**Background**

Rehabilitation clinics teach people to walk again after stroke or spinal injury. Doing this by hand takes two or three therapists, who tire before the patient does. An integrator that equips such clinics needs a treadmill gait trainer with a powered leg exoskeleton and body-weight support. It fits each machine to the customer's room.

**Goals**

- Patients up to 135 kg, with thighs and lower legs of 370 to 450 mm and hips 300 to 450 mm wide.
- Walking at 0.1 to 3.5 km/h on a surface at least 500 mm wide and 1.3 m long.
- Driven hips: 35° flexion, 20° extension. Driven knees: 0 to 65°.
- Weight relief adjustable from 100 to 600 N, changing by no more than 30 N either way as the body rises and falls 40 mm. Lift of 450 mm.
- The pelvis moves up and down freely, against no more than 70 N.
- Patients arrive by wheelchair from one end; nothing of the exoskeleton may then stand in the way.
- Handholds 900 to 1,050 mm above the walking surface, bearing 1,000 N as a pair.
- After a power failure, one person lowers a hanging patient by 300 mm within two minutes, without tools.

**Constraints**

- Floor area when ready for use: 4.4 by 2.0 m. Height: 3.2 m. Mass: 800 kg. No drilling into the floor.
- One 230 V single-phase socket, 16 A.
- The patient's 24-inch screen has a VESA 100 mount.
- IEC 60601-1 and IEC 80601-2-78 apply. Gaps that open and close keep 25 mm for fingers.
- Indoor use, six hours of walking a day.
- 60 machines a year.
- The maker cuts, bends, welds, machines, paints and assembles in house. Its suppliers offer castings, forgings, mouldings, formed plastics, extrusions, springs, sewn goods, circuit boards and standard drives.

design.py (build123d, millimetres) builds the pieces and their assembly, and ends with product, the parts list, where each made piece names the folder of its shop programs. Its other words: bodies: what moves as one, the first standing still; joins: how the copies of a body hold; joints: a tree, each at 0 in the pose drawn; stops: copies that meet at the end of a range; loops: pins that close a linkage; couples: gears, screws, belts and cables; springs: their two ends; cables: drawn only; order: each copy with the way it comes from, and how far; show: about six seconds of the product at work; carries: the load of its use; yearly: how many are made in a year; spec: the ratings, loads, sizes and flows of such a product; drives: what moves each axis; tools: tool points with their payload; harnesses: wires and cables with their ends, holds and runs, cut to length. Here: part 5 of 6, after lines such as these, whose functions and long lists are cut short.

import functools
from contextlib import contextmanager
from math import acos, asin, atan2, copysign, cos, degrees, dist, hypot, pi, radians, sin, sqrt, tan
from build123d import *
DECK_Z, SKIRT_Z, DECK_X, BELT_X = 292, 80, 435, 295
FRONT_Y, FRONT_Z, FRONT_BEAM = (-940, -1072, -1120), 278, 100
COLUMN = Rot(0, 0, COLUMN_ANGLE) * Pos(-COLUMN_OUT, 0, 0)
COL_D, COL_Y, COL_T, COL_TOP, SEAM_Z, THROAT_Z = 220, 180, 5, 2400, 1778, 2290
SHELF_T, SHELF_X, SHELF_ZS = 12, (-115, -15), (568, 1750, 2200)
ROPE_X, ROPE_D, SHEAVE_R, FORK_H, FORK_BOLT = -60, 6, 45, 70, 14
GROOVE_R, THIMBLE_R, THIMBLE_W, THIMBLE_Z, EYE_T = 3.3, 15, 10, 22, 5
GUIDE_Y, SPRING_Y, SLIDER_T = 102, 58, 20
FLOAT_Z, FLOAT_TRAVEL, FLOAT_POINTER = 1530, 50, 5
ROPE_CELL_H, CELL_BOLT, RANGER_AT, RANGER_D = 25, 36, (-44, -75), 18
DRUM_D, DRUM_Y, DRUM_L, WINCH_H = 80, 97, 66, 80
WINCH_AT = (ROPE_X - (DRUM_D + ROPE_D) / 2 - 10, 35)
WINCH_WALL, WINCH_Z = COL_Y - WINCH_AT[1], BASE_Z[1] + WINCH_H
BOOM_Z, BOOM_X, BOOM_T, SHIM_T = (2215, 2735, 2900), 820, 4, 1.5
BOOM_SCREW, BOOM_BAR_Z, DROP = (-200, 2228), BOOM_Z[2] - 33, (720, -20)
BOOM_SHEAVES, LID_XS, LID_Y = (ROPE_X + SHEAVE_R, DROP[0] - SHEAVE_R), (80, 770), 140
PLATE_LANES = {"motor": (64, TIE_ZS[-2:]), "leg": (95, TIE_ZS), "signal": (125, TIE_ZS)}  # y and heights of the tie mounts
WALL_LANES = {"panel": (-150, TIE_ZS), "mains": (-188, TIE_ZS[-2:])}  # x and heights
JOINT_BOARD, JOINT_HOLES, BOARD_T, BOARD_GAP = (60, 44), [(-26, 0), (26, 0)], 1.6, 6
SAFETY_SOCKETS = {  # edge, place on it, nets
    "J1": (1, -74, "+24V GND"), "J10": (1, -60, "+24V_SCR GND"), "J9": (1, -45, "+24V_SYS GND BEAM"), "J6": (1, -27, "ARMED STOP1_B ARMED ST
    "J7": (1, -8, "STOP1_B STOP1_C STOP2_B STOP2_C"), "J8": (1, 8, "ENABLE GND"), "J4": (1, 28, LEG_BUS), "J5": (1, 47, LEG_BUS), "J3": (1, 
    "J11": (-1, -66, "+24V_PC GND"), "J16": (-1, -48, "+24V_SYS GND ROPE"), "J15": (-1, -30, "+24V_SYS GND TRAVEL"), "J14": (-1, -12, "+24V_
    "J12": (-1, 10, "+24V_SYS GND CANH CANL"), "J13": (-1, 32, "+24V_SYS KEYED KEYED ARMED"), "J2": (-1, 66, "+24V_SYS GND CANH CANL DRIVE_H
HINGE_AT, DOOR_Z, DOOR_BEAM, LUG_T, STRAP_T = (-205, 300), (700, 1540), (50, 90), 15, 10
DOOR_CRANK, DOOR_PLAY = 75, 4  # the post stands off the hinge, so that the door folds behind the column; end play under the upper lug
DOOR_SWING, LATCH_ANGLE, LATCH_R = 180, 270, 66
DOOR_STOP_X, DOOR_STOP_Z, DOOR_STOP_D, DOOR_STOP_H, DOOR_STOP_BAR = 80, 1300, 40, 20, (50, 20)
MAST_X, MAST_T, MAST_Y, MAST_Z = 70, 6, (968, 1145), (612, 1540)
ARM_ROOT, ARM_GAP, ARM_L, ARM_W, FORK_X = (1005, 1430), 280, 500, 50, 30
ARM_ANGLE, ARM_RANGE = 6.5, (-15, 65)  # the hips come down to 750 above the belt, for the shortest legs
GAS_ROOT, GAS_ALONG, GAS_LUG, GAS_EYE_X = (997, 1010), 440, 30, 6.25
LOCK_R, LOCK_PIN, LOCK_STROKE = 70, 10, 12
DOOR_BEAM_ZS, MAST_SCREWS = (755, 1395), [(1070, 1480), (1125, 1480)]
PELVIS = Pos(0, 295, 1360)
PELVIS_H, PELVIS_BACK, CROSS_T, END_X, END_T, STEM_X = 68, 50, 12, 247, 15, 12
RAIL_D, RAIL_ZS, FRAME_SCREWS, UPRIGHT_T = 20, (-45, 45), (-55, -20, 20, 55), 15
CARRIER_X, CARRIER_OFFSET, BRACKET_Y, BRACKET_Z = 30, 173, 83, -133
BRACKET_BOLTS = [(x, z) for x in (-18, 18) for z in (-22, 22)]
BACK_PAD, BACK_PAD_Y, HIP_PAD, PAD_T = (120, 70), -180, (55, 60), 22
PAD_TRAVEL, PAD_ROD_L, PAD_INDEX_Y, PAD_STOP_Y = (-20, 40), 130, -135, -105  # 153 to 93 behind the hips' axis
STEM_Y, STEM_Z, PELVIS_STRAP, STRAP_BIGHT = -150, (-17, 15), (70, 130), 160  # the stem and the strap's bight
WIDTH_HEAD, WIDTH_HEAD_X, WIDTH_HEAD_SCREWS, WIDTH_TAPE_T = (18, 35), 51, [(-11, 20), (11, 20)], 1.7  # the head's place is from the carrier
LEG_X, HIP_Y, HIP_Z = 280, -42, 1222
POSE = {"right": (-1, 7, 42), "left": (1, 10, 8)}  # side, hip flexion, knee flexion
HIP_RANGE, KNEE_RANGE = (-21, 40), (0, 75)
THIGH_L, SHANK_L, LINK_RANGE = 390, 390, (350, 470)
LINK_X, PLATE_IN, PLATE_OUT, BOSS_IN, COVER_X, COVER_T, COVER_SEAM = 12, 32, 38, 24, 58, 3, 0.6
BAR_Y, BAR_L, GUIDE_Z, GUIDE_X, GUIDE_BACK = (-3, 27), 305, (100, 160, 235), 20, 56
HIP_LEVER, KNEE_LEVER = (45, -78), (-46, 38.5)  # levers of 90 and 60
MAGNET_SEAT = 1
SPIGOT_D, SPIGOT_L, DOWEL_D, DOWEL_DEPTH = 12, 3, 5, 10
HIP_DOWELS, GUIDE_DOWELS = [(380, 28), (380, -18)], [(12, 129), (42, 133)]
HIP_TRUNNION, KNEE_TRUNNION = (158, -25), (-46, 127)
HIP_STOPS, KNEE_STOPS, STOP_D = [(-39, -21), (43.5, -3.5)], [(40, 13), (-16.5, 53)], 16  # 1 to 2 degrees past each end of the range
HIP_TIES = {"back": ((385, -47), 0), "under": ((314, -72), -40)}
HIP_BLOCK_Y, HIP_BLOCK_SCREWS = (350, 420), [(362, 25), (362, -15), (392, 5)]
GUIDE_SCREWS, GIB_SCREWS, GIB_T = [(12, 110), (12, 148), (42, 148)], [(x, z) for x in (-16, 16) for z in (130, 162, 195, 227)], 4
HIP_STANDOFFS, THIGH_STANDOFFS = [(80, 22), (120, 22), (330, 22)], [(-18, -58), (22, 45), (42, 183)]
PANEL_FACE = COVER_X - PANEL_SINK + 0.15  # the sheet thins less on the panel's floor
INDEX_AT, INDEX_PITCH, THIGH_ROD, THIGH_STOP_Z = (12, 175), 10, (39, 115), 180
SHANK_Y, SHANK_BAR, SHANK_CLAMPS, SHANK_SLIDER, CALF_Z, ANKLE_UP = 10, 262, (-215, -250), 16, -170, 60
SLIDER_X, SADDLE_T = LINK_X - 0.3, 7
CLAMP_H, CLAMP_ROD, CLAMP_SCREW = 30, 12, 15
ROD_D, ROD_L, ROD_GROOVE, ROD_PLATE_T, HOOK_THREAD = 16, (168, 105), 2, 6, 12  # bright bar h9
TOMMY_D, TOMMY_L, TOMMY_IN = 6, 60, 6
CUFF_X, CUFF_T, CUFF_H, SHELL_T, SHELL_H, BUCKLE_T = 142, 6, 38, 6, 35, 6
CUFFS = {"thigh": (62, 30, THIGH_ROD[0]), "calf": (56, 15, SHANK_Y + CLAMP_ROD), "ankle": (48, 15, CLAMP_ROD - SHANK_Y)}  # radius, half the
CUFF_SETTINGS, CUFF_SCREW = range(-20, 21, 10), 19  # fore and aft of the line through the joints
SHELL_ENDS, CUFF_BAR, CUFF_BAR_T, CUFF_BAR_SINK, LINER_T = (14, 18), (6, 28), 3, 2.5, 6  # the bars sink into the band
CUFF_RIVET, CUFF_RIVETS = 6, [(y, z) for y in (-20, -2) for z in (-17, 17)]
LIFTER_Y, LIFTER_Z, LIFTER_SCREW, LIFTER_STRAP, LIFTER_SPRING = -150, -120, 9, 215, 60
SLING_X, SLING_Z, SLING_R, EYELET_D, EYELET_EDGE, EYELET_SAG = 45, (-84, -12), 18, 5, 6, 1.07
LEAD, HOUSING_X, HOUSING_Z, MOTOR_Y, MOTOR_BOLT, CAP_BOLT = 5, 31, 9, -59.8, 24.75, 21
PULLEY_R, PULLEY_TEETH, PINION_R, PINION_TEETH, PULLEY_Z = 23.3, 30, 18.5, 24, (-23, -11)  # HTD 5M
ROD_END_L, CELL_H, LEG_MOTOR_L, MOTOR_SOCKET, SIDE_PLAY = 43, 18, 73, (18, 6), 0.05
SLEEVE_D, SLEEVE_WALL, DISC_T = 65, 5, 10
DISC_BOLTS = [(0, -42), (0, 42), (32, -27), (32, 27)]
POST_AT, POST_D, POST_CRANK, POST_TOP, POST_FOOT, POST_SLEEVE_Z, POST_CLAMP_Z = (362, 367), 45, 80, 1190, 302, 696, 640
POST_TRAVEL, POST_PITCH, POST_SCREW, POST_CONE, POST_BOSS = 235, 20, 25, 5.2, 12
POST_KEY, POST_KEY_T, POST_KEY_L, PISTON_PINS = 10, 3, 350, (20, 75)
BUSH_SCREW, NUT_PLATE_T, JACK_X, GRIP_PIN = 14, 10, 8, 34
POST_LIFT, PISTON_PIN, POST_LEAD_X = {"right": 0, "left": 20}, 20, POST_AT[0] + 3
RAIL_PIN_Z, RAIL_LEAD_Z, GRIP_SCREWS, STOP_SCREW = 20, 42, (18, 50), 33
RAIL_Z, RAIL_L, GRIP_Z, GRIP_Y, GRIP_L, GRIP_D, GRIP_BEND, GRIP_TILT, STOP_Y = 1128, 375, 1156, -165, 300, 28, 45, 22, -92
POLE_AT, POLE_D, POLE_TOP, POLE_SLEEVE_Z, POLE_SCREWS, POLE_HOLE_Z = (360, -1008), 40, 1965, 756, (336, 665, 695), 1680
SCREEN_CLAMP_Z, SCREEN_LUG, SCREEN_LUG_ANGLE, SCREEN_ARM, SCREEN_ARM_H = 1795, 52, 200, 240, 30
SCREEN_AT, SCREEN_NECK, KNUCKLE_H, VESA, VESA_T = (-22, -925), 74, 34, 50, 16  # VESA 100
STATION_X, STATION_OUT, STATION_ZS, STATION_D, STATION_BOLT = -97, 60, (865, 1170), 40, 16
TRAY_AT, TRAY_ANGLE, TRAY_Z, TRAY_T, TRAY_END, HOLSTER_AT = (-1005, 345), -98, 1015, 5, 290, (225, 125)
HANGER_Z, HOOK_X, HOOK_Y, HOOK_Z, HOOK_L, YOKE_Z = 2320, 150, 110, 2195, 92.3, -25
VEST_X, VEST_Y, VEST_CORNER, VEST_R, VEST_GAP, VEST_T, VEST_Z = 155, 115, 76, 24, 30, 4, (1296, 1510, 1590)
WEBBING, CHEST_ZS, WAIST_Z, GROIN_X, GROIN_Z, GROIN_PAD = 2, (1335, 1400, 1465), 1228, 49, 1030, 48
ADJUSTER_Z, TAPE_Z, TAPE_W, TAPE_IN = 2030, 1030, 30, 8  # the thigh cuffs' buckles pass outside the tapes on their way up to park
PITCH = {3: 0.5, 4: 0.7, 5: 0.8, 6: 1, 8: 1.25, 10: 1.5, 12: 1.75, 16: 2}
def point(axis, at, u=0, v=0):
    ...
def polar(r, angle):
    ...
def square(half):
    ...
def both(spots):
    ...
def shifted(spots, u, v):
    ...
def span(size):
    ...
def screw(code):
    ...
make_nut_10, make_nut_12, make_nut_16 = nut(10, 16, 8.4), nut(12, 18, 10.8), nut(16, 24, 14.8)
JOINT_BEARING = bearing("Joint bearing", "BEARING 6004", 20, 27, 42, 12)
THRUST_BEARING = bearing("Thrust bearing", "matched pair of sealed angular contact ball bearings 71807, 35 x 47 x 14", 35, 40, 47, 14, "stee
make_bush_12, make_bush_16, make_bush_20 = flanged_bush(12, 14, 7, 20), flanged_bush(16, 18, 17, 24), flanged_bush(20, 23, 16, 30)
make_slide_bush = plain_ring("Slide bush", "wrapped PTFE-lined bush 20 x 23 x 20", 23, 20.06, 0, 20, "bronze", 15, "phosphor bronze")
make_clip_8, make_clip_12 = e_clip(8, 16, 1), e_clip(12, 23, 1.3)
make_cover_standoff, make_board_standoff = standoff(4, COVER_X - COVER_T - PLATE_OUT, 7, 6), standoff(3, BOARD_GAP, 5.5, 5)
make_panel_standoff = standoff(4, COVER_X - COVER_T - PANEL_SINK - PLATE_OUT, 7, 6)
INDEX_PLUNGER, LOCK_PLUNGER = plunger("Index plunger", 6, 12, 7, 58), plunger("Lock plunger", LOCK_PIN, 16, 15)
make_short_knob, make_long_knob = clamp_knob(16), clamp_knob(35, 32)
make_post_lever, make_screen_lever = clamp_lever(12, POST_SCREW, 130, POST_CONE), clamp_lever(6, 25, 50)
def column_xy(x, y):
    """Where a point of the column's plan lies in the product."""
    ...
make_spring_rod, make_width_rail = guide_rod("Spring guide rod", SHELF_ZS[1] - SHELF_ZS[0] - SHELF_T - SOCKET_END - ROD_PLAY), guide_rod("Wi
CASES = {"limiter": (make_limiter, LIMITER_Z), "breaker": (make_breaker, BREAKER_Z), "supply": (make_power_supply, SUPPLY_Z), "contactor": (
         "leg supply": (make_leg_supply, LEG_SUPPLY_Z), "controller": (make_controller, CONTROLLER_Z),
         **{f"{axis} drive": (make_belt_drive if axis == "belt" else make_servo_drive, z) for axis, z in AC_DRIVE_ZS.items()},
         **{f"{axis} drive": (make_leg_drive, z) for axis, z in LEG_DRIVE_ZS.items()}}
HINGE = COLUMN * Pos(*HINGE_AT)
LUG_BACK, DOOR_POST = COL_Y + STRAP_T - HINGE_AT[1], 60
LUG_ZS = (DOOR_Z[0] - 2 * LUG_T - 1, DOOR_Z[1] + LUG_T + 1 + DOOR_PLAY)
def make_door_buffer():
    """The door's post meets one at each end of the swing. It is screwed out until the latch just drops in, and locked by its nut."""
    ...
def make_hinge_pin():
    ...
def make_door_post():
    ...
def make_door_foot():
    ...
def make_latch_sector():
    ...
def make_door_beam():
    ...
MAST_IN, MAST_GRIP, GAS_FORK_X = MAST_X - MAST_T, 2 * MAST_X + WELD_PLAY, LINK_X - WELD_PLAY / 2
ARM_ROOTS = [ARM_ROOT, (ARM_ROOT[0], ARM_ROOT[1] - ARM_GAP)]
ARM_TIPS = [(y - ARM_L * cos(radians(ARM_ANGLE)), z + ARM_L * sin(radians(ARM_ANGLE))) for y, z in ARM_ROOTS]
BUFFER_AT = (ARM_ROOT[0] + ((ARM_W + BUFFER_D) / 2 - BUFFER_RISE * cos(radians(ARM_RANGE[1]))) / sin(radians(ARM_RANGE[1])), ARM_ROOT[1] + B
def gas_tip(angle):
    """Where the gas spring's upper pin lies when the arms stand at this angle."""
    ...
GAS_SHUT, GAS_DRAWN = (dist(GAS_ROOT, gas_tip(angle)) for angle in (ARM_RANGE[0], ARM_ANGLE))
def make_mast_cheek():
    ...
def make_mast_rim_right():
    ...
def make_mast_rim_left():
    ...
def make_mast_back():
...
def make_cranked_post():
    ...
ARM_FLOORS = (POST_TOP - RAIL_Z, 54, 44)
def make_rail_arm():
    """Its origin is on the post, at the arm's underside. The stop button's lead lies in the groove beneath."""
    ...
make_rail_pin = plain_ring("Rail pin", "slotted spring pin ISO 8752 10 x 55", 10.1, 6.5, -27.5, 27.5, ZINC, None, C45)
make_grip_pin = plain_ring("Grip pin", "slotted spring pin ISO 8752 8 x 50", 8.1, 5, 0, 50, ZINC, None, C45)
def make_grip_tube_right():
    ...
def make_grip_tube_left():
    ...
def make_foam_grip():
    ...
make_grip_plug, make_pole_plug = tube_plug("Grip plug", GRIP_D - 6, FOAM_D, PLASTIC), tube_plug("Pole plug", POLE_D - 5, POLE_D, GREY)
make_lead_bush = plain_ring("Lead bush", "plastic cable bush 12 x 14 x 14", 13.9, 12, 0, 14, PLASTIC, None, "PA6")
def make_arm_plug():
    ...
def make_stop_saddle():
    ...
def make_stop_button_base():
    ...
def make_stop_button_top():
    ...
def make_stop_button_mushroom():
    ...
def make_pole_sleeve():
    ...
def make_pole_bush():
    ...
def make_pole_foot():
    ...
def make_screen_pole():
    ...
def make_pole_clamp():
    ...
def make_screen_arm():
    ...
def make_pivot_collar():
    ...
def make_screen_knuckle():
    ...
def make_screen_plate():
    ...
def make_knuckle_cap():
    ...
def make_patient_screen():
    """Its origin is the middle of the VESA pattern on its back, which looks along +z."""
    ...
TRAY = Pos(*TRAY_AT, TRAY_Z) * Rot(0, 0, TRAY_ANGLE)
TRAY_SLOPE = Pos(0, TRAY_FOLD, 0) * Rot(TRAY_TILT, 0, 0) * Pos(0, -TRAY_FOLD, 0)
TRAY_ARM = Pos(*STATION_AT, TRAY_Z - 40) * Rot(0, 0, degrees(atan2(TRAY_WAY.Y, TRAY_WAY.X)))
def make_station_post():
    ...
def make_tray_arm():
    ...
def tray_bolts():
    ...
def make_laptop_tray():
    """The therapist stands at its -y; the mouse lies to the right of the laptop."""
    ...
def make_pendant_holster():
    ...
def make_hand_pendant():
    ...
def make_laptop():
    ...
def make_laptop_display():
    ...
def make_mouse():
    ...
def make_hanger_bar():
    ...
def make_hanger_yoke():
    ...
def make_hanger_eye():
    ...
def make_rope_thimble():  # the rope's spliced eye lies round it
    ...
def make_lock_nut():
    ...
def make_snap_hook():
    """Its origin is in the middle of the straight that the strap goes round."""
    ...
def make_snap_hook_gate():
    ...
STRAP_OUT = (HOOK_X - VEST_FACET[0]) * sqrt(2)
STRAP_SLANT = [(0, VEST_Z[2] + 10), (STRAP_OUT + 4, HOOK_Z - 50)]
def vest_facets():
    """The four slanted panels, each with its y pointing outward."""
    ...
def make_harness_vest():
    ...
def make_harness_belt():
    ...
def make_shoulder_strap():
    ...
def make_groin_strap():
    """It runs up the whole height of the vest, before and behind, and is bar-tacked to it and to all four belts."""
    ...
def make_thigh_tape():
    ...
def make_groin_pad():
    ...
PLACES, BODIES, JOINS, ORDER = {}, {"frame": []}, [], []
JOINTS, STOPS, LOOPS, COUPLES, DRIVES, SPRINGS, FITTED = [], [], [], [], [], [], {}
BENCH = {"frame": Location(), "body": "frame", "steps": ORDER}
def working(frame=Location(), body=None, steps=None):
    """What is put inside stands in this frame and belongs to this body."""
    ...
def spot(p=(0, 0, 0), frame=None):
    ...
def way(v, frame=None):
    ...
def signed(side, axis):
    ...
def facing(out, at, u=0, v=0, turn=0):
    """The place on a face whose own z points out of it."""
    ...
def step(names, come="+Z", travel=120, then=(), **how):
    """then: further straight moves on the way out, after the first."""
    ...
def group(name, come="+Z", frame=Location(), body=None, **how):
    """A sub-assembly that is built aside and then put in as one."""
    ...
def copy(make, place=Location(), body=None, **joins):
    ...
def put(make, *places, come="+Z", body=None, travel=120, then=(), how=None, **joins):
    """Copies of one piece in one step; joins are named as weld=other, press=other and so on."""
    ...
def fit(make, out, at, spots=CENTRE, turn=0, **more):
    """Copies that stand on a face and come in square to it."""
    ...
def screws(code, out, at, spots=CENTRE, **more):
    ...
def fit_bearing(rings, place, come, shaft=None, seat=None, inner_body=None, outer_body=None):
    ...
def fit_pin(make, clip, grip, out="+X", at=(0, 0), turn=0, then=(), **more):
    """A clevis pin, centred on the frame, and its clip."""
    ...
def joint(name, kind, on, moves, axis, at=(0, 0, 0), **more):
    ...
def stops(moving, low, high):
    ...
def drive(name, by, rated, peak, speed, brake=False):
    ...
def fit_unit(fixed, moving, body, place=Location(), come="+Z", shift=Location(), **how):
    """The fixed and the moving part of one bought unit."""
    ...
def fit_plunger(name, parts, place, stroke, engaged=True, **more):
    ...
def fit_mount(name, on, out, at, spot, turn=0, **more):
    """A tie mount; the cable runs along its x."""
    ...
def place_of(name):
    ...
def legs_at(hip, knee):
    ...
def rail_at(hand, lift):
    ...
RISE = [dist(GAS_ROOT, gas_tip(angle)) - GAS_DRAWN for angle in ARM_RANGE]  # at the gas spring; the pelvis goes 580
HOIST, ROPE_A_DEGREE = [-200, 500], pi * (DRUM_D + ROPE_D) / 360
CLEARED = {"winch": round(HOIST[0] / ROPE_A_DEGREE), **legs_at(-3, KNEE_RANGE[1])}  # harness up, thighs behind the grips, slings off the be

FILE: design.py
def build_door():
    buffers = []
    for x in span(DOOR_STOP_X):
        with group(f"door buffer {signed(x, 'X')}", "+Y", HINGE * Pos(x, 0, DOOR_STOP_Z)):
            buffers.append(fit(make_door_buffer, "+Y", -DOOR_POST / 2 - DOOR_STOP_H))
            put(make_nut_10, facing("+Y", LUG_BACK + DOOR_STOP_BAR[0]), come="-Y")
    with group("door", (1, 1, 0), body="door", travel=160):
        cheeks = []
        for side in (-1, 1):
            with group(f"mast cheek {signed(side, 'X')}", signed(side, "X")):
                cheeks.append(put(make_mast_cheek, Pos(side * (MAST_X - MAST_T / 2), 0, 0)))
                fit(make_mast_boss, signed(-side, "X"), side * MAST_IN, [*ARM_ROOTS, BUFFER_AT], weld=cheeks[-1])
            if side < 0:
                with group("mast shelf", "+X", Pos(0, *GAS_ROOT)):
                    seat = put(make_mast_shelf, Pos(0, ARM_ROOT[0] - GAS_ROOT[0], -GAS_LUG))
                    put(make_spring_lug, *[Pos(x, 0, 0) for x in span(GAS_FORK_X - 2.5)], weld=seat)
        JOINS.extend([seat, cheek, "weld"] for cheek in cheeks)
        back = put(make_mast_back, Pos(0, MAST_Y[1], 0), come="+Y", weld=cheeks)
        for make, cheek in zip((make_mast_rim_right, make_mast_rim_left), cheeks):
            put(make, come="-Y", travel=240, weld=[cheek, back])
        for hand, (side, *_) in POSE.items():
            fit_mount(f"{hand} mast", f"Mast rim {hand}-1", "-Y", MAST_Y[0], (side * 49, 1000), 90)
        with working(HINGE):
            beams = put(make_door_beam, *[Pos(DOOR_CRANK, 0, z) for z in DOOR_BEAM_ZS], come="-Y", weld=cheeks[0])
            post = put(make_door_post, Pos(DOOR_CRANK, 0, 0), come="-Y", weld=beams)
            fit_mount("door", post, "+X", DOOR_CRANK + DOOR_POST / 2 + 5, (0, DOOR_BEAM_ZS[0]), 90)
            foot = put(make_door_foot, Pos(0, 0, DOOR_Z[0] - LUG_T), come="-Z", weld=post)
            sector = put(make_latch_sector, Pos(0, 0, DOOR_Z[1]), weld=post)
            fit(make_bush_20, "-Z", DOOR_Z[0] - LUG_T, press=foot)
            fit(make_bush_20, "+Z", DOOR_Z[1] + LUG_T, press=sector)
    with working(HINGE):
        top = LUG_ZS[1] + LUG_T
        fit(make_hinge_pin, "-Z", LUG_ZS[0])
        fit(make_hinge_pin, "+Z", top)
        screws("ISO4026 M6x20", "+X", 28, [(0, z + LUG_T / 2) for z in LUG_ZS])
        latch = fit_plunger("door latch", LOCK_PLUNGER, Pos(*polar(LATCH_R, LATCH_ANGLE), top), LOCK_STROKE)
        first = {**CLEARED, "rise": RISE[1], **legs_at(-20, 0), **rail_at("left", 0), "door latch": LOCK_STROKE}
        stops(joint("door", "hinge", "frame", "door", "+Z", (0, 0, DOOR_Z[1]), range=[0, DOOR_SWING], holds_by=[latch, sector], after=first), (buffers[1], post), (buffers[0], post))
    for side in (-1, 1):
        screws("ISO7380 M6x10", signed(side, "X"), side * MAST_X, MAST_SCREWS, body="door")


def build_pelvis():
    """One handwheel moves both carriers, on the right-hand and the left-hand half of its screw."""
    rails, centre = [(0, z) for z in RAIL_ZS], LEG_X - CARRIER_OFFSET
    with group("pelvic frame", "-Y", PELVIS, "pelvis"):
        plate = put(make_pelvis_cross_plate, Pos(0, PELVIS_BACK, 0))
        fit(make_width_tape, "-Z", -PELVIS_H, [(END_X + END_T - 2, PELVIS_BACK + CROSS_T / 2)], glue=plate)
        stem = put(make_pelvis_stem, come="-Y")
        screws("ISO4762 M8x25", "+Y", PELVIS_BACK + CROSS_T, [(0, z) for z in FRAME_SCREWS])
        for side in (-1, 1):
            put(make_pelvis_upright, Pos(side * (FORK_X + UPRIGHT_T / 2), 0, 0), come="+Y")
            screws("ISO4762 M8x25", "-Y", PELVIS_BACK, [(side * (FORK_X + UPRIGHT_T / 2), z) for z in FRAME_SCREWS])
        fit(make_width_rail, "+X", -END_X, rails, travel=300)
        spindle = fit(make_width_screw, "+X", 0, body="handwheel", travel=340)
        joint("handwheel", "hinge", "pelvis", "handwheel", "+X")
        for hand, (side, *_) in POSE.items():
            out = signed(side, "X")
            with group(f"{hand} carrier", out, Pos(side * centre, 0, 0), f"{hand} carrier", travel=230):
                carrier = put(make_leg_carrier)
                for end in (-1, 1):
                    fit(make_slide_bush, signed(end, "X"), end * (CARRIER_X - 20), rails, press=carrier)
                width_nut = fit(make_width_nut, "+X", 0)
                screws("ISO4026 M6x12", "-Y", -24.5)
                width = joint(f"{hand} width", "slide", "pelvis", f"{hand} carrier", out, range=[STEM_X + CARRIER_X - centre, END_X - CARRIER_X - centre])
            with group(f"{hand} end plate", out):
                plate = put(make_pelvis_end_plate, Pos(side * (END_X + END_T / 2), 0, 0))
                fit(make_bush_12, signed(-side, "X"), side * END_X, press=plate)
            screws("ISO4762 M8x25", "+Y", PELVIS_BACK + CROSS_T, [(side * (END_X + END_T / 2), z) for z in FRAME_SCREWS])
            screws("ISO4762 M8x30", out, side * (END_X + END_T), rails)
            if side < 0:
                stops(width, (carrier, stem), (carrier, plate))
                width.update(holds_by=[width_nut, spindle], after={**CLEARED, **legs_at(0, 0)})
                COUPLES.append({"follows": "handwheel", "drive": "right width", "ratio": 90, "between": [spindle, width_nut], "unit": True})
            else:
                COUPLES.append({"follows": "left width", "drive": "handwheel", "ratio": 1 / 90, "between": [width_nut, spindle], "unit": True})
        with working(facing("-X", -WHEEL_HUB_X), "handwheel"):
            put(make_handwheel)
            screws("ISO4026 M6x8", "+X", 13, [(0, 8)])
        with group("back pad rod", "-Y", Pos(0, BACK_PAD_Y, 0), "back pad"):
            rod = put(make_back_pad_rod)
            put(make_back_pad_flange, Rot(0, 0, 90), come="-Y", weld=rod)
        stop = screws("ISO4762 M6x12", "-Z", STEM_Z[0], [(0, PAD_STOP_Y)])
        index = fit_plunger("back pad index", INDEX_PLUNGER, Pos(0, PAD_INDEX_Y, STEM_Z[1]), 8)
        depth = joint("back pad", "slide", "pelvis", "back pad", "-Y", (0, STEM_Y, 0), range=list(PAD_TRAVEL), holds_by=[index, rod], after={**CLEARED, "rise": RISE[1], "back pad index": 8})
        stops(depth, (stop, rod), (stop, rod))
        with working(facing("-Y", BACK_PAD_Y), "back pad"):
            plate = put(make_back_pad_plate)
            screws("ISO7380 M6x10", "+Z", 3, [(0, y) for y in span(CUFF_SCREW)])
            # The foam sits on glued-on hook and loop tape, and pulls off to bare the screws
            fit(make_back_pad_skin, "+Z", 3, glue=fit(make_back_pad_foam, "+Z", 3, glue=plate))
        fit_plunger("rise lock", LOCK_PLUNGER, facing("-X", -FORK_X - UPRIGHT_T, *LOCK_AT), LOCK_STROKE, False, after={**CLEARED, "rise": RISE[1]})
    for at in ARM_TIPS:
        fit_pin(make_pelvis_pin, make_clip_12, 2 * (FORK_X + UPRIGHT_T), "-X", at, body="pelvis")

def build_parallelogram():
    arms = []
    for name, root in zip(("upper arm", "lower arm"), ARM_ROOTS):
        with group(name, "-Y", Pos(0, *root) * Rot(-ARM_ANGLE, 0, 0), name):
            arms.append(put(make_lift_arm))
            ends = [(0, 0), (-ARM_L, 0)]
            bosses = fit(make_arm_boss, "+X", 0, ends, weld=arms[-1])
            if name == "lower arm":
                put(make_spring_lug, *[Pos(x, -GAS_ALONG, -ARM_W / 2 - GAS_LUG) * Rot(180, 0, 0) for x in span(GAS_FORK_X - 2.5)], come="-Z", weld=arms[-1])
            for at, seat in zip(ends, bosses):
                for side in (-1, 1):
                    fit(make_bush_16, signed(side, "X"), side * (FORK_X - 1.1), [at], press=seat)
        fit_pin(make_mast_pin, make_clip_12, MAST_GRIP, "+X", root, body="door")
    buffer = put(make_buffer_roller, facing("+X", 0, *BUFFER_AT), body="door")
    fit_pin(make_mast_pin, make_clip_12, MAST_GRIP, "+X", BUFFER_AT, body="door")
    joint("lower arm", "hinge", "door", "lower arm", "-X", (0, *ARM_ROOTS[1]))
    joint("upper arm", "hinge", "door", "upper arm", "-X", (0, *ARM_ROOTS[0]))
    joint("pelvis", "hinge", "lower arm", "pelvis", "+X", (0, *ARM_TIPS[1]))
    LOOPS.append({"between": ["upper arm", "pelvis"], "at": [0, *ARM_TIPS[0]], "axis": [1, 0, 0]})
    tip = gas_tip(ARM_ANGLE)
    lean = degrees(atan2(GAS_ROOT[0] - tip[0], tip[1] - GAS_ROOT[1]))
    with working(Pos(0, *GAS_ROOT) * Rot(lean, 0, 0), "gas rod"):
        gas = fit_unit(make_gas_spring_rod, make_gas_spring, "gas tube", come=(0, *polar(-1, -lean)), turn={"at": spot(), "axis": [1, 0, 0], "angle": 12},
                       shift=Pos(0, 0, GAS_DRAWN))
        joint("gas rod", "hinge", "door", "gas rod", "+X")
        rise = joint("rise", "slide", "gas rod", "gas tube", "+Z", range=RISE, after=CLEARED, holds_by="load")
    fit_pin(make_rod_pin, make_clip_8, 2 * LINK_X, at=GAS_ROOT, body="door", travel=32, then=[(40, 0, 0), (40, 0, -25), (200, 0, 0)])
    fit_pin(make_rod_pin, make_clip_8, 2 * LINK_X, at=tip, body="lower arm", travel=32)
    LOOPS.append({"between": ["gas tube", "lower arm"], "at": [0, *tip], "axis": [1, 0, 0]})
    stops(rise, gas, (arms[0], buffer))


def hang_leg(hand):
    side = POSE[hand][0]
    with working(PELVIS * Pos(0, BRACKET_Y, BRACKET_Z), f"{hand} carrier"):
        put(make_hip_bracket, Pos(side * (LEG_X - CARRIER_OFFSET / 2), 0, 0), come="+Y", travel=20)
        screws("ISO4762 M8x35", "+Y", 20, shifted(BRACKET_BOLTS, side * (LEG_X - CARRIER_OFFSET), 0))
        if side > 0:
            with working(Pos(LEG_X - CARRIER_OFFSET + WIDTH_HEAD_X, 0, 0)):
                put(make_width_sensor, come="-Z")
                screws("ISO4762 M4x30", "+Y", 20, WIDTH_HEAD_SCREWS)
    build_leg(hand)
    with working(PELVIS * Pos(0, BRACKET_Y, BRACKET_Z), f"{hand} carrier"):
        screws("ISO4762 M8x35", "+Y", 20, shifted(BRACKET_BOLTS, side * LEG_X, 0))


def fit_cap(make, bolts, angle, **how):
    """The sleeve's screws, and the cap that hides them."""
    with working(Rot(0, 0, angle)):
        for x, y in bolts:
            screws("ISO4762 M8x30", "+Z", DISC_T, [(x, y)], then=[(2 * x, 2 * y, 0), (0, 0, 450)])
    with working(Rot(0, 0, 90)):
        put(make, travel=500, how=how)
        screws("ISO4026 M5x6", "-X", -57, [(0, 5)])


def build_post(hand):
    side, lift, rail = POSE[hand][0], POST_LIFT[hand], f"{hand} rail"
    turn = 0 if side > 0 else 180
    with working(Pos(side * POST_AT[0], POST_AT[1])):
        with working(Pos(0, 0, DECK_Z)):
            with group(f"{hand} post sleeve"):
                sleeve = fit(make_post_sleeve, "+Z", DISC_T)
                put(make_post_key, *[Rot(0, 0, a) * Pos(0, 0, DISC_T + 2) for a in (0, 180)], travel=400, braze=sleeve)  # set on a mandrel
                disc = put(make_post_disc, Rot(0, 0, turn), come="-Z", weld=sleeve)
                fit(make_lever_boss, "-Y", -SLEEVE_BORE / 2, [(0, POST_CLAMP_Z - DECK_Z)], weld=sleeve)
            fit_cap(make_post_cap, DISC_BOLTS, turn, turn={"at": spot(), "axis": [0, 0, 1], "angle": 180})
        with group(f"{hand} post", frame=Pos(0, 0, lift) * Rot(0, 0, turn), body=rail, travel=1100):
            post = FITTED[f"{hand} post"] = put(make_cranked_post)
            put(make_post_bush, Pos(0, 0, POST_SLEEVE_Z - lift), come="-Z", body="frame", travel=320)
            piston = put(make_post_piston, Pos(0, 0, POST_FOOT), come="-Z", glue=post)  # with retaining compound
            for s in (-1, 1):
                fit(make_piston_pin, signed(s, "Y"), s * (POST_D / 2 - 6), [(0, POST_FOOT + z) for z in PISTON_PINS], press=[piston, post])
        screws("ISO4026 M5x8", "+Y", SLEEVE_D / 2, [(0, POST_SLEEVE_Z - BUSH_SCREW)])
        # The lever's cone wedges into a hole of the post and holds its height, with 50 MPa under 1000 N; two turns free it
        lever = fit(make_post_lever, "-Y", (POST_CONE - POST_D) / 2 - POST_SCREW, [(0, POST_CLAMP_Z)], -90, body=f"{rail} lever")
        joint(f"{rail} lever", "screw", "frame", f"{rail} lever", "-Y", (0, -SLEEVE_D / 2, POST_CLAMP_Z), pitch=PITCH[12], range=[0, 12 * 360], comes_out=True)
        travel = [POST_BASE - POST_FOOT - lift, POST_CLAMP_Z - POST_CONE - POST_PISTON - POST_FOOT - lift]
        stops(joint(rail, "slide", "frame", rail, "+Z", (0, 0, POST_SLEEVE_Z), range=travel, holds_by=[lever, post], after={f"{rail} lever": 720}), (post, disc), (piston, lever))


def build_handrail(hand):
    side = POSE[hand][0]
    with working(Pos(side * (POST_AT[0] + POST_CRANK), 0, POST_LIFT[hand]), f"{hand} rail"):
        with working(Pos(0, POST_AT[1], RAIL_Z)):
            post = FITTED[f"{hand} post"]
            arm = put(make_rail_arm, glue=post)  # retaining compound takes up the play
            for name, y in (("back", -150), ("front", -230)):
                fit_mount(f"{hand} arm {name}", arm, "-Z", ARM_FLOORS[2], (0, y), 90)
            fit(make_rail_pin, signed(side, "X"), 0, [(0, RAIL_PIN_Z)], travel=70, press=[arm, post])  # 300 N across the grip press it on the tube's wall with 80 MPa
            fit(make_lead_bush, "+Y", -30, [(0, RAIL_LEAD_Z)], travel=80, glue=arm)
            fit(make_arm_plug, "+Y", 30, [(0, RAIL_LEAD_Z)], press=arm)
        with group(f"{hand} grip", "-Y", Pos(0, GRIP_Y, GRIP_Z)):
            tube = put(make_grip_tube_left if side > 0 else make_grip_tube_right)
            with working(Rot(0, 180 + GRIP_TILT if side > 0 else -GRIP_TILT, 0)):
                put(make_foam_grip, how={"along": tube}, press=tube)
                fit(make_grip_plug, "+X", GRIP_L, press=tube)
            with working(Pos(0, STOP_Y - GRIP_Y, 0)):
                put(make_stop_saddle, come="+Y", travel=220)
                screws("ISO4026 M6x12", "-Z", -GRIP_D / 2 - 12)
                button = [copy(make, Pos(0, 0, 22)) for make in (make_stop_button_base, make_stop_button_top, make_stop_button_mushroom)]
                step(button)
                screws("ISO4762 M4x16", "-Z", 14, both([(STOP_SCREW, 0)]))
        fit(make_grip_pin, "+Z", RAIL_Z + 2, [(0, POST_AT[1] - RAIL_L + GRIP_PIN)], press=[arm, tube])
        screws("ISO4026 M8x12", "-Z", GRIP_Z - GRIP_D / 2 - 12, [(0, POST_AT[1] - RAIL_L + y) for y in GRIP_SCREWS])
    FITTED[f"{hand} stop"] = button[0]


def screen_pivots():
    """The three upright pivots of the screen's folding arm."""
    first, last = Vector(*POLE_AT) + Vector(*polar(SCREEN_LUG, SCREEN_LUG_ANGLE)), Vector(SCREEN_AT[0], SCREEN_AT[1] - VESA_T - SCREEN_NECK)
    chord = last - first
    return first, first + Vector(*polar(SCREEN_ARM, degrees(atan2(chord.Y, chord.X) + acos(chord.length / 2 / SCREEN_ARM)))), last


def build_screen():
    with working(Pos(*POLE_AT)):
        with working(Pos(0, 0, FRONT_Z)):
            with group("pole sleeve"):
                fit(make_pole_sleeve, "+Z", DISC_T, weld=put(make_pole_disc))
            fit_cap(make_pole_cap, square(30), 0)
        with group("pole", travel=500):
            pole = put(make_screen_pole, Pos(0, 0, POLE_BASE))
            put(make_pole_bush, Pos(0, 0, POLE_SLEEVE_Z), come="-Z", travel=500)
            foot = put(make_pole_foot, Pos(0, 0, POLE_BASE), come="-Z", press=pole)
            fit(make_piston_pin, "+Y", POST_D / 2 - 6, [(0, POLE_BASE + PISTON_PIN)], press=[foot, pole])
        screws("ISO4026 M5x8", "+Y", SLEEVE_D / 2, [(0, POLE_SLEEVE_Z - BUSH_SCREW)])
        screws("ISO4026 M5x12", "-Y", -POLE_D / 2 - 12, [(0, z) for z in POLE_SCREWS])
        with working(Pos(0, 0, SCREEN_CLAMP_Z) * Rot(0, 0, SCREEN_LUG_ANGLE)):
            put(make_pole_clamp, travel=200)
            fit(make_screen_lever, "-X", -POLE_D / 2 - 25, [(0, 18)], 70)
        fit(make_pole_plug, "+Z", POLE_TOP, press=pole)
    pivots, z = screen_pivots(), SCREEN_CLAMP_Z + 36
    for at, to in zip(pivots, [*pivots[1:], None]):  # friction pivots with threadlocked screws; set once, and not listed as joints
        with working(Pos(at.X, at.Y, z)):
            put(make_pivot_collar)
            link = fit(make_screen_arm if to else make_screen_knuckle, "+Z", 10, turn=degrees(atan2(to.Y - at.Y, to.X - at.X)) if to else 0)
            screws("ISO4762 M10x50", "+Z", SCREEN_ARM_H - 1)
            if not to:
                fit(make_knuckle_cap, "+Z", 10 + KNUCKLE_H, press=link)
        z += SCREEN_ARM_H + 10
    with working(facing("-Y", SCREEN_AT[1], SCREEN_AT[0], z - SCREEN_ARM_H + 17)):
        put(make_screen_plate, come="-Z")
        screws("ISO4762 M6x20", "-Z", 7, both([(10, 0)]))
        put(make_patient_screen, come="-Z")
        screws("ISO7380 M4x12", "+Z", 4, square(VESA))


def build_station():
    with working(TRAY_ARM):
        put(make_tray_arm, come="+X")
    with working(COLUMN * Pos(STATION_X, -COL_Y - STATION_OUT)):
        put(make_station_post, travel=360)
        screws("ISO4026 M6x8", "-Y", -STATION_D / 2 - 8, [(0, z + 15) for z in STATION_ZS])
    with working(TRAY_ARM):
        screws("ISO4026 M8x12", "+Y", STATION_D / 2 + 12, [(0, 20)])  # sets the tray's height and swing, not listed as a joint
    with working(TRAY):
        tray = put(make_laptop_tray)
        screws("ISO7380 M6x16", "+Z", TRAY_T, tray_bolts())
        with working(Pos(*HOLSTER_AT, TRAY_T)):
            holster = put(make_pendant_holster)
            screws("ISO7380 M4x8", "+Z", 2, both([(25, -12)]))
            put(make_hand_pendant, Pos(0, 33, -103), rests=holster)
        laptop, _ = fit_unit(make_laptop, make_laptop_display, None, TRAY_SLOPE * Pos(0, -7, TRAY_T))
        JOINS.append([laptop, tray, "rests"])
        put(make_mouse, TRAY_SLOPE * Pos(235, -60, TRAY_T), rests=tray)


def build_harness():
    """TIG welds on the hanger; the webbing is bar-tacked."""
    with working(Pos(*column_xy(*DROP)), "hanger"):
        with group("hanger", "-Y", Pos(0, 0, HANGER_Z)):
            bar = put(make_hanger_bar)
            for y in span((THIMBLE_W + EYE_T) / 2):
                fit(make_hanger_eye, "+Z", 25, [(0, y)], weld=bar)
            yokes = {side: put(make_hanger_yoke, Pos(side * HOOK_X, 0, 0), come=signed(side, "X"), weld=bar) for side in (-1, 1)}
            with working(Pos(0, 0, 25 + THIMBLE_Z)):
                put(make_rope_thimble, facing("+Y", 0))
                screws("ISO4762 M10x35", "+Y", THIMBLE_W / 2 + EYE_T)
                fit(make_lock_nut, "-Y", -THIMBLE_W / 2 - EYE_T)
        straps = []
        for facet, (side, _) in zip(vest_facets(), square(1)):
            with working(facet * Pos(0, STRAP_OUT, HOOK_Z)):
                hook = put(make_snap_hook, travel=9, then=[(-70, 0, 0)], linked=yokes[side])
                put(make_snap_hook_gate, come="+X", travel=15, then=[(30, 0, -100)])
            straps.append(put(make_shoulder_strap, facet, how={"in_place": "threaded"}, tie=hook))
            (_, low), (out, high) = STRAP_SLANT
            adjuster = facet * Pos(0, out * (ADJUSTER_Z - low) / (high - low), ADJUSTER_Z) * Rot(-degrees(atan2(out, high - low)), 0, 0) * facing("+Y", 0, turn=90)
            put(make_strap_adjuster, adjuster, how={"along": straps[-1]}, clamp=straps[-1])  # takes in up to 250 for a tall patient
        vest = put(make_harness_vest, how={"in_place": "wound"}, sew=straps)
        loops = put(make_groin_strap, *[Pos(x, 0, 0) for x in span(GROIN_X)], how={"in_place": "threaded"}, sew=vest)
        for x, loop in zip(span(GROIN_X), loops):
            fit(make_groin_buckle, "-Y", -VEST_Y, [(x, (WAIST_Z + 19 + VEST_Z[0]) / 2)], 90, how={"along": loop}, clamp=loop)
        for z in (*CHEST_ZS, WAIST_Z):
            belt = put(make_harness_belt, Pos(0, 0, z), how={"in_place": "wound"}, sew=loops + straps * (z != WAIST_Z))
            fit(make_buckle, "-Y", -VEST_Y - WEBBING, [(0, z)], how={"along": belt}, clamp=belt)
        put(make_thigh_tape, *[facet * Pos(x, 0, 0) for facet, x in zip(vest_facets()[::2], span(TAPE_IN))], how={"in_place": "threaded"}, sew=belt)
        for x, loop in zip(span(GROIN_PAD + 2), loops):
            put(make_groin_pad, Pos(x, 0, 0), come=(0, -1, -1), sew=loop)
    with working(COLUMN):
        joint("hoist", "cord", "frame", "hanger", "-Z", (*DROP, BOOM_Z[1]), range=HOIST)
    COUPLES.append({"follows": "hoist", "drive": "winch", "ratio": ROPE_A_DEGREE, "drum": "Winch drum-1"})
    drive("winch", FITTED["winch"], 78, 200, 60, True)  # 1800 N on the rope without end, 45 mm a second


def rope():
    """From the drum over the fixed sheave, under the float's sheave, and over the boom's two to the hanger.

    It is 12-strand HMPE that breaks at 30 kN with its eye spliced: 22 times the heaviest patient, and 6 times the winch's peak pull.
    """
    r, top, low, high = SHEAVE_R, BOOM_BAR_Z - FORK_H, FLOAT_Z + SLIDER_T / 2 + FORK_H, SHELF_ZS[2] - ROPE_CELL_H - FORK_H
    through = [("frame", (WINCH_AT[0] + (DRUM_D + ROPE_D) / 2, 3 * r, WINCH_Z), "+Z"),
               ("frame", (ROPE_X, 3 * r, high), "+Z"), ("frame", (ROPE_X, 2 * r, high + r), "-Y"), ("frame", (ROPE_X, r, high), "-Z"),
               ("float", (ROPE_X, r, low), "-Z"), ("float", (ROPE_X, 0, low - r), "-Y"), ("float", (ROPE_X, -r, low), "+Z"),
               ("frame", (ROPE_X, DROP[1], top), "+Z"), ("frame", (BOOM_SHEAVES[0], DROP[1], top + r), "+X"),
               ("frame", (BOOM_SHEAVES[1], DROP[1], top + r), "+X"), ("frame", (*DROP, top), "-Z"), ("frame", (*DROP, BOOM_Z[1]), "-Z")]
    drop = [through[-1], ("hanger", (*DROP, HANGER_Z + 25 + THIMBLE_Z + THIMBLE_R), "-Z")]
    return [{"d": ROPE_D, "finish": "#d8d8d2 fabric", "through": [[body, spot(at, COLUMN), way(to, COLUMN)] for body, at, to in stretch]} for stretch in (drop, through)]


def build_actuator(name, on, moves, trunnion, pin, spin):
    """The motor turns the nut through a 24:30 belt; the screw travels, and pushes the lever through the load cell: 850 N rated, 2540 N peak.

    The rigid eye on its pin keeps the screw from turning (2 N m at peak); the threads of nut, load cell and eye are drawn against their
    shoulders with 15 N m and threadlocker. pin is in the product's frame.
    """
    reach = (BENCH["frame"].inverse() * Pos(*pin)).position - point("X", 0, *trunnion)
    frame = Pos(0, *trunnion) * Rot(degrees(atan2(reach.Y, -reach.Z)), 0, 0) * Rot(0, 0, spin)
    case, spindle, rotor, rod = (f"{name} {part}" for part in ("actuator", "nut", "rotor", "screw"))
    with group(case, "+Z", frame, case):
        housing = put(make_actuator_housing)
        inner, _ = fit_bearing(THRUST_BEARING, Pos(0, 0, HOUSING_Z - 14), "+Z", seat=housing, inner_body=spindle)
        sleeve = put(make_nut_sleeve, come="-Z", body=spindle, press=inner)
        fit(make_sleeve_lock_nut, "+Z", HOUSING_Z, body=spindle)
        with working(body=spindle):
            ball_nut, ball_screw = fit_unit(make_ball_nut, make_ball_screw, rod, come="-Z", shift=Pos(0, 0, ROD_END_L + CELL_H - reach.length))
        cap = fit(make_bearing_cap, "+Z", HOUSING_Z)
        screws("ISO4762 M4x30", "+Z", HOUSING_Z + 20, square(CAP_BOLT))
        fit(make_screw_tube, "+Z", HOUSING_Z + 20, glue=cap)
        motor = fit_unit(make_leg_motor, make_leg_motor_rotor, rotor, Pos(0, MOTOR_Y, HOUSING_Z))
        screws("ISO4762 M5x20", "-Z", -3, shifted(square(MOTOR_BOLT), 0, MOTOR_Y))
        pulley = put(make_motor_pulley, Pos(0, MOTOR_Y), come="-Z", body=rotor)
        fit(screw("ISO4026 M5x6"), "-Y", MOTOR_Y - 13, [(0, sum(PULLEY_Z) / 2)], body=rotor)
        belt = put(make_actuator_belt, come="-Z")
        cell = put(make_load_cell, Pos(0, 0, ROD_END_L - reach.length) * Rot(0, 0, spin), come="-Z", body=rod)
        put(make_rod_end, Pos(0, 0, -reach.length), come="-Z", body=rod)
        joint(case, "hinge", on, case, "+X", range=[-12, 12])
        joint(rod, "slide", case, rod, "-Z", range=[round(87 - reach.length, 1), round(186 - reach.length, 1)])
        joint(spindle, "hinge", case, spindle, "+Z")
        joint(rotor, "hinge", case, rotor, "+Z", (0, MOTOR_Y, HOUSING_Z))
    LOOPS.append({"between": [rod, moves], "at": pin, "axis": [1, 0, 0]})
    COUPLES.append({"follows": spindle, "drive": rod, "ratio": 360 / LEAD, "between": [ball_nut, ball_screw], "unit": True})
    COUPLES.append({"follows": rotor, "drive": spindle, "between": [pulley, sleeve], "belt": belt})
    FITTED.update({f"{name} motor": motor[0], f"{name} cell": cell})
    return motor


def build_pivot(make_link, on, moves):
    """A link with its shaft, spacer, bearings and the encoder's magnet."""
    with group(moves, "+X", body=moves):
        link = put(make_link)
        shaft = put(make_joint_shaft, facing("+X", 0), come="-X", press=link)
        fit(make_joint_spacer, "+X", LINK_X)
        rings = {}
        for side in (-1, 1):
            out = signed(side, "X")
            rings[side] = fit_bearing(JOINT_BEARING, facing(out, side * BOSS_IN), out, shaft, outer_body=on)[1]
        fit(make_encoder_magnet, "+X", PLATE_OUT - MAGNET_SEAT, glue=shaft)
    return link, rings


def fit_side_plate(name, make, side, trunnion, ties=(), **joins):
    with group(f"{name} plate {signed(side, 'X')}", signed(side, "X")):
        plate = put(make, **joins)
        fit(make_bush_12, signed(-side, "X"), side * PLATE_IN, [trunnion], press=plate)
        for key, (at, turn) in ties:
            fit_mount(f"{name} {key}", plate, "-X", PLATE_IN, at, turn)
    return plate


def fit_dowels(seat, spots):
    for side in (-1, 1):
        fit(make_dowel, signed(side, "X"), side * (PLATE_IN - DOWEL_DEPTH), spots, press=seat)


def fit_stop_posts(spots):
    for at in spots:
        post = fit(make_stop_post, "+X", 0, [at])
        screws("ISO4762 M6x16", "-X", -PLATE_OUT, [at])
        fit(make_stop_sleeve, "+X", 0, [at], press=post)


def fit_joint_board(name, turn):
    with working(facing("+X", PLATE_OUT, turn=turn)):
        fit(make_board_standoff, "+Z", 0, JOINT_HOLES)
        FITTED[f"{name} board"] = fit(make_joint_board, "+Z", BOARD_GAP)
        screws("ISO4762 M3x6", "+Z", BOARD_GAP + BOARD_T, JOINT_HOLES)


def fit_cuff(side, size, z, hook):
    """The rod slides in from between the legs and gets its hook outside; the cuff's centre lies on the line through the joints."""
    (r, flat, rod_y), (make_rod, make_plate, make_shell, make_band, make_liner) = CUFFS[size], CUFF_PIECES[size]
    face = r + CUFF_T + SHELL_T
    with working(Pos(-side * CUFF_X, 0, z) * Rot(0, 0 if side > 0 else 180, 0)):
        with group(f"{size} rod {signed(side, 'X')}", "-X", Pos(face, 0, 0), travel=175, then=[(0, -300, 0)]):
            rod = put(make_rod, Pos(0, rod_y, 0))
            put(make_plate, come="-X", weld=rod)
        if size == "ankle":
            fit(make_ankle_pin, signed(-side, "Z"), side * ROD_D / 2, [(face + ROD_L[1] - TOMMY_IN, rod_y)], travel=20, press=rod)
        else:
            put(make_cuff_hook, Pos(face + ROD_L[0], rod_y, 0) * Rot(hook, 0, 0), come="+X")
        shell = put(make_shell, come="-X")
        screws("ISO7380 M6x12", "-X", r + CUFF_T, [(0, v) for v in span(CUFF_SCREW)])
        with group(f"{size} band {signed(side, 'X')}", (-1, -1, 0)):
            cuff = put(make_band)
            if size != "thigh":
                patch = put(make_cuff_patch, Pos(-r - CUFF_T, 0, 0), come="-X")
                fit(make_cuff_rivet, "-X", -r - (CUFF_T + WEBBING) / 2, CUFF_RIVETS, travel=20, crimp=[cuff, patch])
        for axis, inside, u in cuff_bars(size):
            with working(facing("-" + axis, inside + CUFF_BAR_SINK, u)):
                put(make_cuff_bar, travel=20)
                screws("ISO7380 M4x12", "+Z", CUFF_BAR_T, [(0, v) for v in span(CUFF_SCREW)])
        put(make_liner, come=(-1, -1, 0), travel=15, glue=cuff)  # on hook and loop tape, so that it comes off for washing
        clasp = fit(make_cuff_buckle, "-Y", -r - flat, clamp=cuff, how={"along": cuff})
        if size != "calf":
            put(make_cuff_tail, Pos(0, -r - flat - CUFF_T - BUCKLE_T, 0), come="-Y", travel=20, sew=clasp)
    fit(make_short_knob, "+Y", rod_y + ROD_D / 2 - ROD_GROOVE + 16, [(0, z)])


def fit_cuff_clamp(side, size, z):
    with working(Pos(0, CUFFS[size][2] - CLAMP_ROD, z)):
        put(make_cuff_clamp, come="+Y")
        screws("ISO4762 M5x30", "+Y", CLAMP_H - 9, [(0, v) for v in span(CLAMP_SCREW)])
    fit_cuff(side, size, z, 0 if side > 0 else 215)


def fit_foot_lifter(side):
    out, inward = signed(side, "X"), signed(-side, "X")
    arm = put(make_lifter_arm, Pos(side * (LINK_X + 6), 0, LIFTER_Z), come=out)
    screws("ISO4762 M6x25", out, side * (LINK_X + 12), [(0, LIFTER_Z + z) for z in span(LIFTER_SCREW)])
    rod = put(make_lifter_rod, facing(out, -side * LIFTER_END, LIFTER_Y, LIFTER_Z), come=inward, travel=20, glue=arm)  # with retaining compound
    screws("ISO4026 M5x8", "-Y", LIFTER_Y - 14, [(side * (LINK_X + 6), LIFTER_Z)])
    fit(make_lifter_washer, inward, -side * LIFTER_END, [(LIFTER_Y, LIFTER_Z)], travel=20)  # keeps the straps on the rod
    screws("ISO7380 M6x12", inward, -side * (LIFTER_END + 2), [(LIFTER_Y, LIFTER_Z)])
    with working(Pos(-side * CUFF_X, LIFTER_Y, LIFTER_Z)):
        eye = -LIFTER_STRAP - EYELET_SAG
        springs = put(make_lifter_spring, *[Pos(x, -7, eye) for x in span(SLING_X)], come="-Y")
        for x, spring in zip(span(SLING_X), springs):
            with group(f"strap of {spring}", in_place="threaded"):
                strap = put(make_lifter_strap, Pos(x, 0, 0), tie=rod)
                fit(make_eyelet, "-Y", -7, [(x, -LIFTER_STRAP)], crimp=strap, linked=spring)
            put(make_lifter_buckle, facing("-Y", WEBBING - 5.9, x, -90, 90), how={"along": strap}, clamp=strap)
        with working(Pos(0, -7, eye - LIFTER_SPRING - EYELET_SAG)):
            with group(f"stirrup of {springs[0]}", in_place="threaded"):
                stirrup = put(make_stirrup)
                for x, spring in zip(span(SLING_X), springs):
                    fit(make_eyelet, signed(x, "X"), x, crimp=stirrup, linked=spring)
            put(make_foot_sling, come="-Y", sew=stirrup)

def build_leg(hand):
    """One orthosis without its covers, built on the bench from the hip down. Both legs have the same pieces."""
    side, flexion, bend = POSE[hand]
    carrier, thigh, lower, shank, ankle = (f"{hand} {part}" for part in ("carrier", "thigh", "lower thigh", "shank", "lower shank"))
    hip, knee, out = f"{hand} hip", f"{hand} knee", signed(side, "X")
    to_thigh, to_knee, to_shank = Rot(-flexion, 0, 0), Pos(0, 0, -THIGH_L), Rot(bend, 0, 0)
    with group(f"{hand} leg", "-Y", Pos(side * LEG_X, HIP_Y, HIP_Z), carrier):
        first = fit_side_plate(hip, make_hip_plate_right, -1, HIP_TRUNNION)
        with group(f"{hip} block", "+X"):
            fit_dowels(put(make_hip_block), HIP_DOWELS)
        screws("ISO4762 M6x16", "-X", -PLATE_OUT, HIP_BLOCK_SCREWS)
        fit_stop_posts(HIP_STOPS)
        joint(hip, "hinge", carrier, thigh, "-X", range=[a - flexion for a in HIP_RANGE])
        with group(f"{hip} drive", "+X"):
            with working(to_thigh):
                bar, rings = build_pivot(make_thigh_bar, carrier, thigh)
                pin = spot((0, *HIP_LEVER))
            drive(hip, build_actuator(hip, carrier, thigh, HIP_TRUNNION, pin, 180), 65, 195, 150)  # at 85%, and at the least ratio, 121:1; it rises to 141:1
            with working(to_thigh, thigh):
                fit_pin(make_rod_pin, make_clip_8, 2 * LINK_X, at=HIP_LEVER)
        JOINS.append([rings[-1], first, "glue"])
        fit_side_plate(hip, make_hip_plate_left, 1, HIP_TRUNNION, HIP_TIES.items(), glue=rings[1])
        screws("ISO4762 M6x16", "+X", PLATE_OUT, HIP_BLOCK_SCREWS + HIP_STOPS)
        fit_joint_board(hip, -90)
        for s in (-1, 1):
            fit(make_cover_standoff, signed(s, "X"), s * PLATE_OUT, HIP_STANDOFFS[:2])
            fit(make_panel_standoff, signed(s, "X"), s * PLATE_OUT, HIP_STANDOFFS[2:])

        with group(lower, "-Z", to_thigh * to_knee, lower):
            first = fit_side_plate(knee, make_thigh_plate_right, -1, KNEE_TRUNNION)
            with group(f"{hand} guide", "+X"):
                guide = put(make_thigh_guide)
                fit_dowels(guide, GUIDE_DOWELS)
                fit_mount(thigh, guide, "+X", GUIDE_X, (18, 205))
                put(make_thigh_gib, Pos(0, BAR_Y[0] - 0.05), come="-Y")
                screws("ISO7380 M4x10", "-Y", BAR_Y[0] - 0.05 - GIB_T, GIB_SCREWS)
            screws("ISO4762 M6x16", "-X", -PLATE_OUT, GUIDE_SCREWS)
            fit_stop_posts(KNEE_STOPS)
            length = joint(f"{thigh} length", "slide", thigh, lower, "-Z", (0, *INDEX_AT), range=[v - THIGH_L for v in LINK_RANGE], after={f"{hand} index": 8})
            joint(knee, "hinge", lower, shank, "+X", range=[a - bend for a in KNEE_RANGE])
            with group(f"{knee} drive", "+X"):
                with working(to_shank):
                    _, rings = build_pivot(make_shank_bar, lower, shank)
                    pin = spot((0, *KNEE_LEVER))
                drive(knee, build_actuator(knee, lower, shank, KNEE_TRUNNION, pin, 0), 39, 115, 300)  # at 85%, and at the least ratio, 72:1; it rises to 94:1
                with working(to_shank, shank):
                    fit_pin(make_rod_pin, make_clip_8, 2 * LINK_X, at=KNEE_LEVER)
            JOINS.append([rings[-1], first, "glue"])
            fit_side_plate(knee, make_thigh_plate_left, 1, KNEE_TRUNNION, glue=rings[1])
            screws("ISO4762 M6x16", "+X", PLATE_OUT, GUIDE_SCREWS + KNEE_STOPS)
            fit_joint_board(knee, 0)
            for s in (-1, 1):
                fit(make_cover_standoff, signed(s, "X"), s * PLATE_OUT, THIGH_STANDOFFS)
        with working(to_thigh * to_knee, lower):
            stop = screws("ISO4762 M6x12", "+Y", BAR_Y[1] + 8, [(0, THIGH_STOP_Z)])
            length["holds_by"] = [fit_plunger(f"{hand} index", INDEX_PLUNGER, facing(out, side * GUIDE_X, *INDEX_AT), 8), bar]
            stops(length, (stop, bar), (stop, bar))
            with working(to_shank, shank):
                slider = put(make_shank_slider, Pos(0, -SHANK_Y, ANKLE_UP - SHANK_L), come="-Y", body=ankle)
                saddle = put(make_shank_saddle, Pos(0, -SHANK_Y, 0), come="-Y")
                upper, under = fit(make_long_knob, "-Y", -SHANK_Y - SHANK_SLIDER - SADDLE_T, [(0, z) for z in SHANK_CLAMPS])
                length = joint(f"{shank} length", "slide", shank, ankle, "-Z", (0, -SHANK_Y, SHANK_CLAMPS[0]), range=[v - SHANK_L for v in LINK_RANGE], holds_by=[saddle, slider])
                stops(length, (under, slider), (upper, slider))


def dress_leg(hand):
    """Covers, hip pad, cuffs and foot lifter go on after the cables."""
    side, flexion, bend = POSE[hand]
    with working(Pos(side * LEG_X, HIP_Y, HIP_Z), f"{hand} carrier"):
        for s, make in ((-1, make_hip_cover_right), (1, make_hip_cover_left)):
            put(make, come=signed(s, "X"), travel=43, then=[(0, -36, 0), (s * 21, 0, 0), (0, -520, 0)])
            screws("ISO7380 M4x10", signed(s, "X"), s * PANEL_FACE, HIP_STANDOFFS[2:])
        screws("ISO7380 M4x10", signed(side, "X"), side * COVER_X, HIP_STANDOFFS[:2])
        with group(f"{hand} hip pad", frame=facing(signed(-side, "X"), -side * COVER_X)):
            plate = put(make_hip_pad_plate)
            foam = fit(make_hip_pad_foam, "+Z", 3, glue=plate)
            fit(make_hip_pad_skin, "+Z", 3, glue=foam)
        put(make_pelvis_strap, Pos(0, sum(PELVIS_STRAP) / 2, 0) * Rot(0, 0, 90 - 90 * side), travel=70)
        put(make_strap_bar, Pos(-side * (COVER_X + WEBBING + 4), 0, 0), come=signed(-side, "X"), travel=20)
        screws("ISO7380 M4x16", signed(-side, "X"), -side * (COVER_X + WEBBING + 5), HIP_STANDOFFS[:2])
        with working(Rot(-flexion, 0, 0) * Pos(0, 0, -THIGH_L), f"{hand} lower thigh"):
            for s, make in ((-1, make_thigh_cover_right), (1, make_thigh_cover_left)):
                put(make, come=signed(s, "X"))
                screws("ISO7380 M4x10", signed(s, "X"), s * COVER_X, THIGH_STANDOFFS)
            fit_cuff(side, "thigh", THIGH_ROD[1], 180 if side > 0 else 0)
            with working(Rot(bend, 0, 0), f"{hand} shank"):
                fit_cuff_clamp(side, "calf", CALF_Z)
                with working(body=f"{hand} lower shank"):
                    fit_cuff_clamp(side, "ankle", ANKLE_UP - SHANK_L)
                fit_foot_lifter(side)


FREE_LENGTHS = {
    "Mains cord": [1855],
    "Mains wiring": [155, 200, 375, 350, 100, 185, 220, 80],
    "Soft start": [100, 375],
    "Drive mains": [175, 220, 220, 155],
    "Leg power": [80, 75, 245, 75],
    "Drive bus": [360, 75, 75, 75, 180, 220, 220],
    "Motor cables": [200, 385, 580, 340, 180, 220, 190, 415, 1160, 685, 195],
    "Signal loom": [270, 255, 240, 225, 205, 195, 195, 220, 180, 310, 210, 210, 220, 755, 230, 160, 265, 175, 490, 620, 2895, 435, 335, 410, 1450, 85, 250, 1110, 1510,
        85, 250],
    "Panel loom": [235, 215, 195, 175, 150, 130, 95, 220, 180, 320, 210, 210, 220, 110, 140, 270, 545, 60, 65, 240, 1915, 495, 440, 290],
    "Pendant cord": [670],
    "Knob lead": [50],
    "Leg loom": [155, 135, 220, 180, 310, 210, 210, 220, 610, 365, 415, 475, 785, 150, 80, 480, 120, 380, 405, 215, 165, 220, 565, 790, 150, 80, 465, 120, 380, 385, 330, 285, 215],
    "Right hip cell lead": [195],
    "Right knee cell lead": [130],
    "Left hip cell lead": [195],
    "Left knee cell lead": [140],
}


# ======== Wiring. Ends and holds are given in the coordinates of the copy that carries them; free lengths in the order of the runs.
HARNESSES, FREE = [], []
SAFETY, PHASES = "Safety board-1", (("U", "black"), ("V", "brown"), ("W", "grey"))
COLOURS = {"GND": "black", "0V": "black", "PE": "green-yellow", "L": "brown", "N": "blue", "+": "red"}


def harness(name, after):
    HARNESSES.append({"name": name, "after": after, "ends": {}, "holds": {}, "runs": [], "wires": [], "cables": []})
    FREE[:] = FREE_LENGTHS.get(name, [])


def end(key, on, by, at, out, **more):
    frame = place_of(on)
    more.update({word: way(more[word], frame) for word in ("row", "exit") if word in more})
    HARNESSES[-1]["ends"][key] = {"on": on, "by": by, "at": spot(at, frame), "out": way(out, frame), **more}


def case_end(key, case, by, side, depth, up=0, **more):
    """A socket in one of the two sides of a unit on the electrical plate."""
    end(key, FITTED[case], by, (CASES[case][0].sides[side > 0], -up, depth), signed(side, "X"), row="+Y", keyed="coding pins", **more)


def sockets(board, *references, prefix="", **more):
    HARNESSES[-1]["ends"].update({prefix + ref: {"board": board, "ref": ref, "keyed": "coding pins" if board == SAFETY else "both carry the same bus", **more} for ref in references})


def tie(key, on, at, along):
    HARNESSES[-1]["holds"][key] = {"tie": on, "at": spot(at, place_of(on)), "along": way(along, place_of(on))}


def mount_tie(key, across):
    tie(key, FITTED[key], (0, 0, 6.2 + across / 2), "+X")


def lace(lane, *across):
    """The ties of one lane in the column, from the top down; the last of the bundle's sizes holds for the rest."""
    keys = [f"{lane} {z}" for z in {**PLATE_LANES, **WALL_LANES}[lane][1]]
    for k, key in enumerate(keys):
        mount_tie(key, across[min(k, len(across) - 1)])
    return keys


def run(*via, frame=Location(), **how):
    words = []
    for item in via[:-1]:
        words += [item, FREE.pop(0) if FREE else 0] if isinstance(item, str) else [item if isinstance(item, list) else spot(item, frame)]
    HARNESSES[-1]["runs"].append({"via": [*words, via[-1]], **how})


def colour(net, pin):
    return COLOURS.get(net) or COLOURS.get(net[0]) or ("white", "orange", "yellow", "green", "violet", "grey")[pin - 1]


def wires(a, b, nets, size, amps, first=(1, 1)):
    HARNESSES[-1]["wires"] += [[net, f"{a}.{first[0] + k}", f"{b}.{first[1] + k}", f"{size} {colour(net, k + 1)}", amps * (net != "PE")] for k, net in enumerate(nets.split())]


def cable(kind, a, b, nets=None, amps=0.1, **more):
    nets = nets or SAFETY_SOCKETS[a][2]
    HARNESSES[-1]["cables"].append({"kind": kind, "from": a, "to": b, "cores": [[net, str(k), str(k), colour(net, k), amps] for k, net in enumerate(nets.split(), 1)], **more})


def ready_made(kind, d, a, b, amps=0.1):
    HARNESSES[-1]["cables"].append({"kind": kind, "d": d, "from": a, "to": b, "amps": amps})
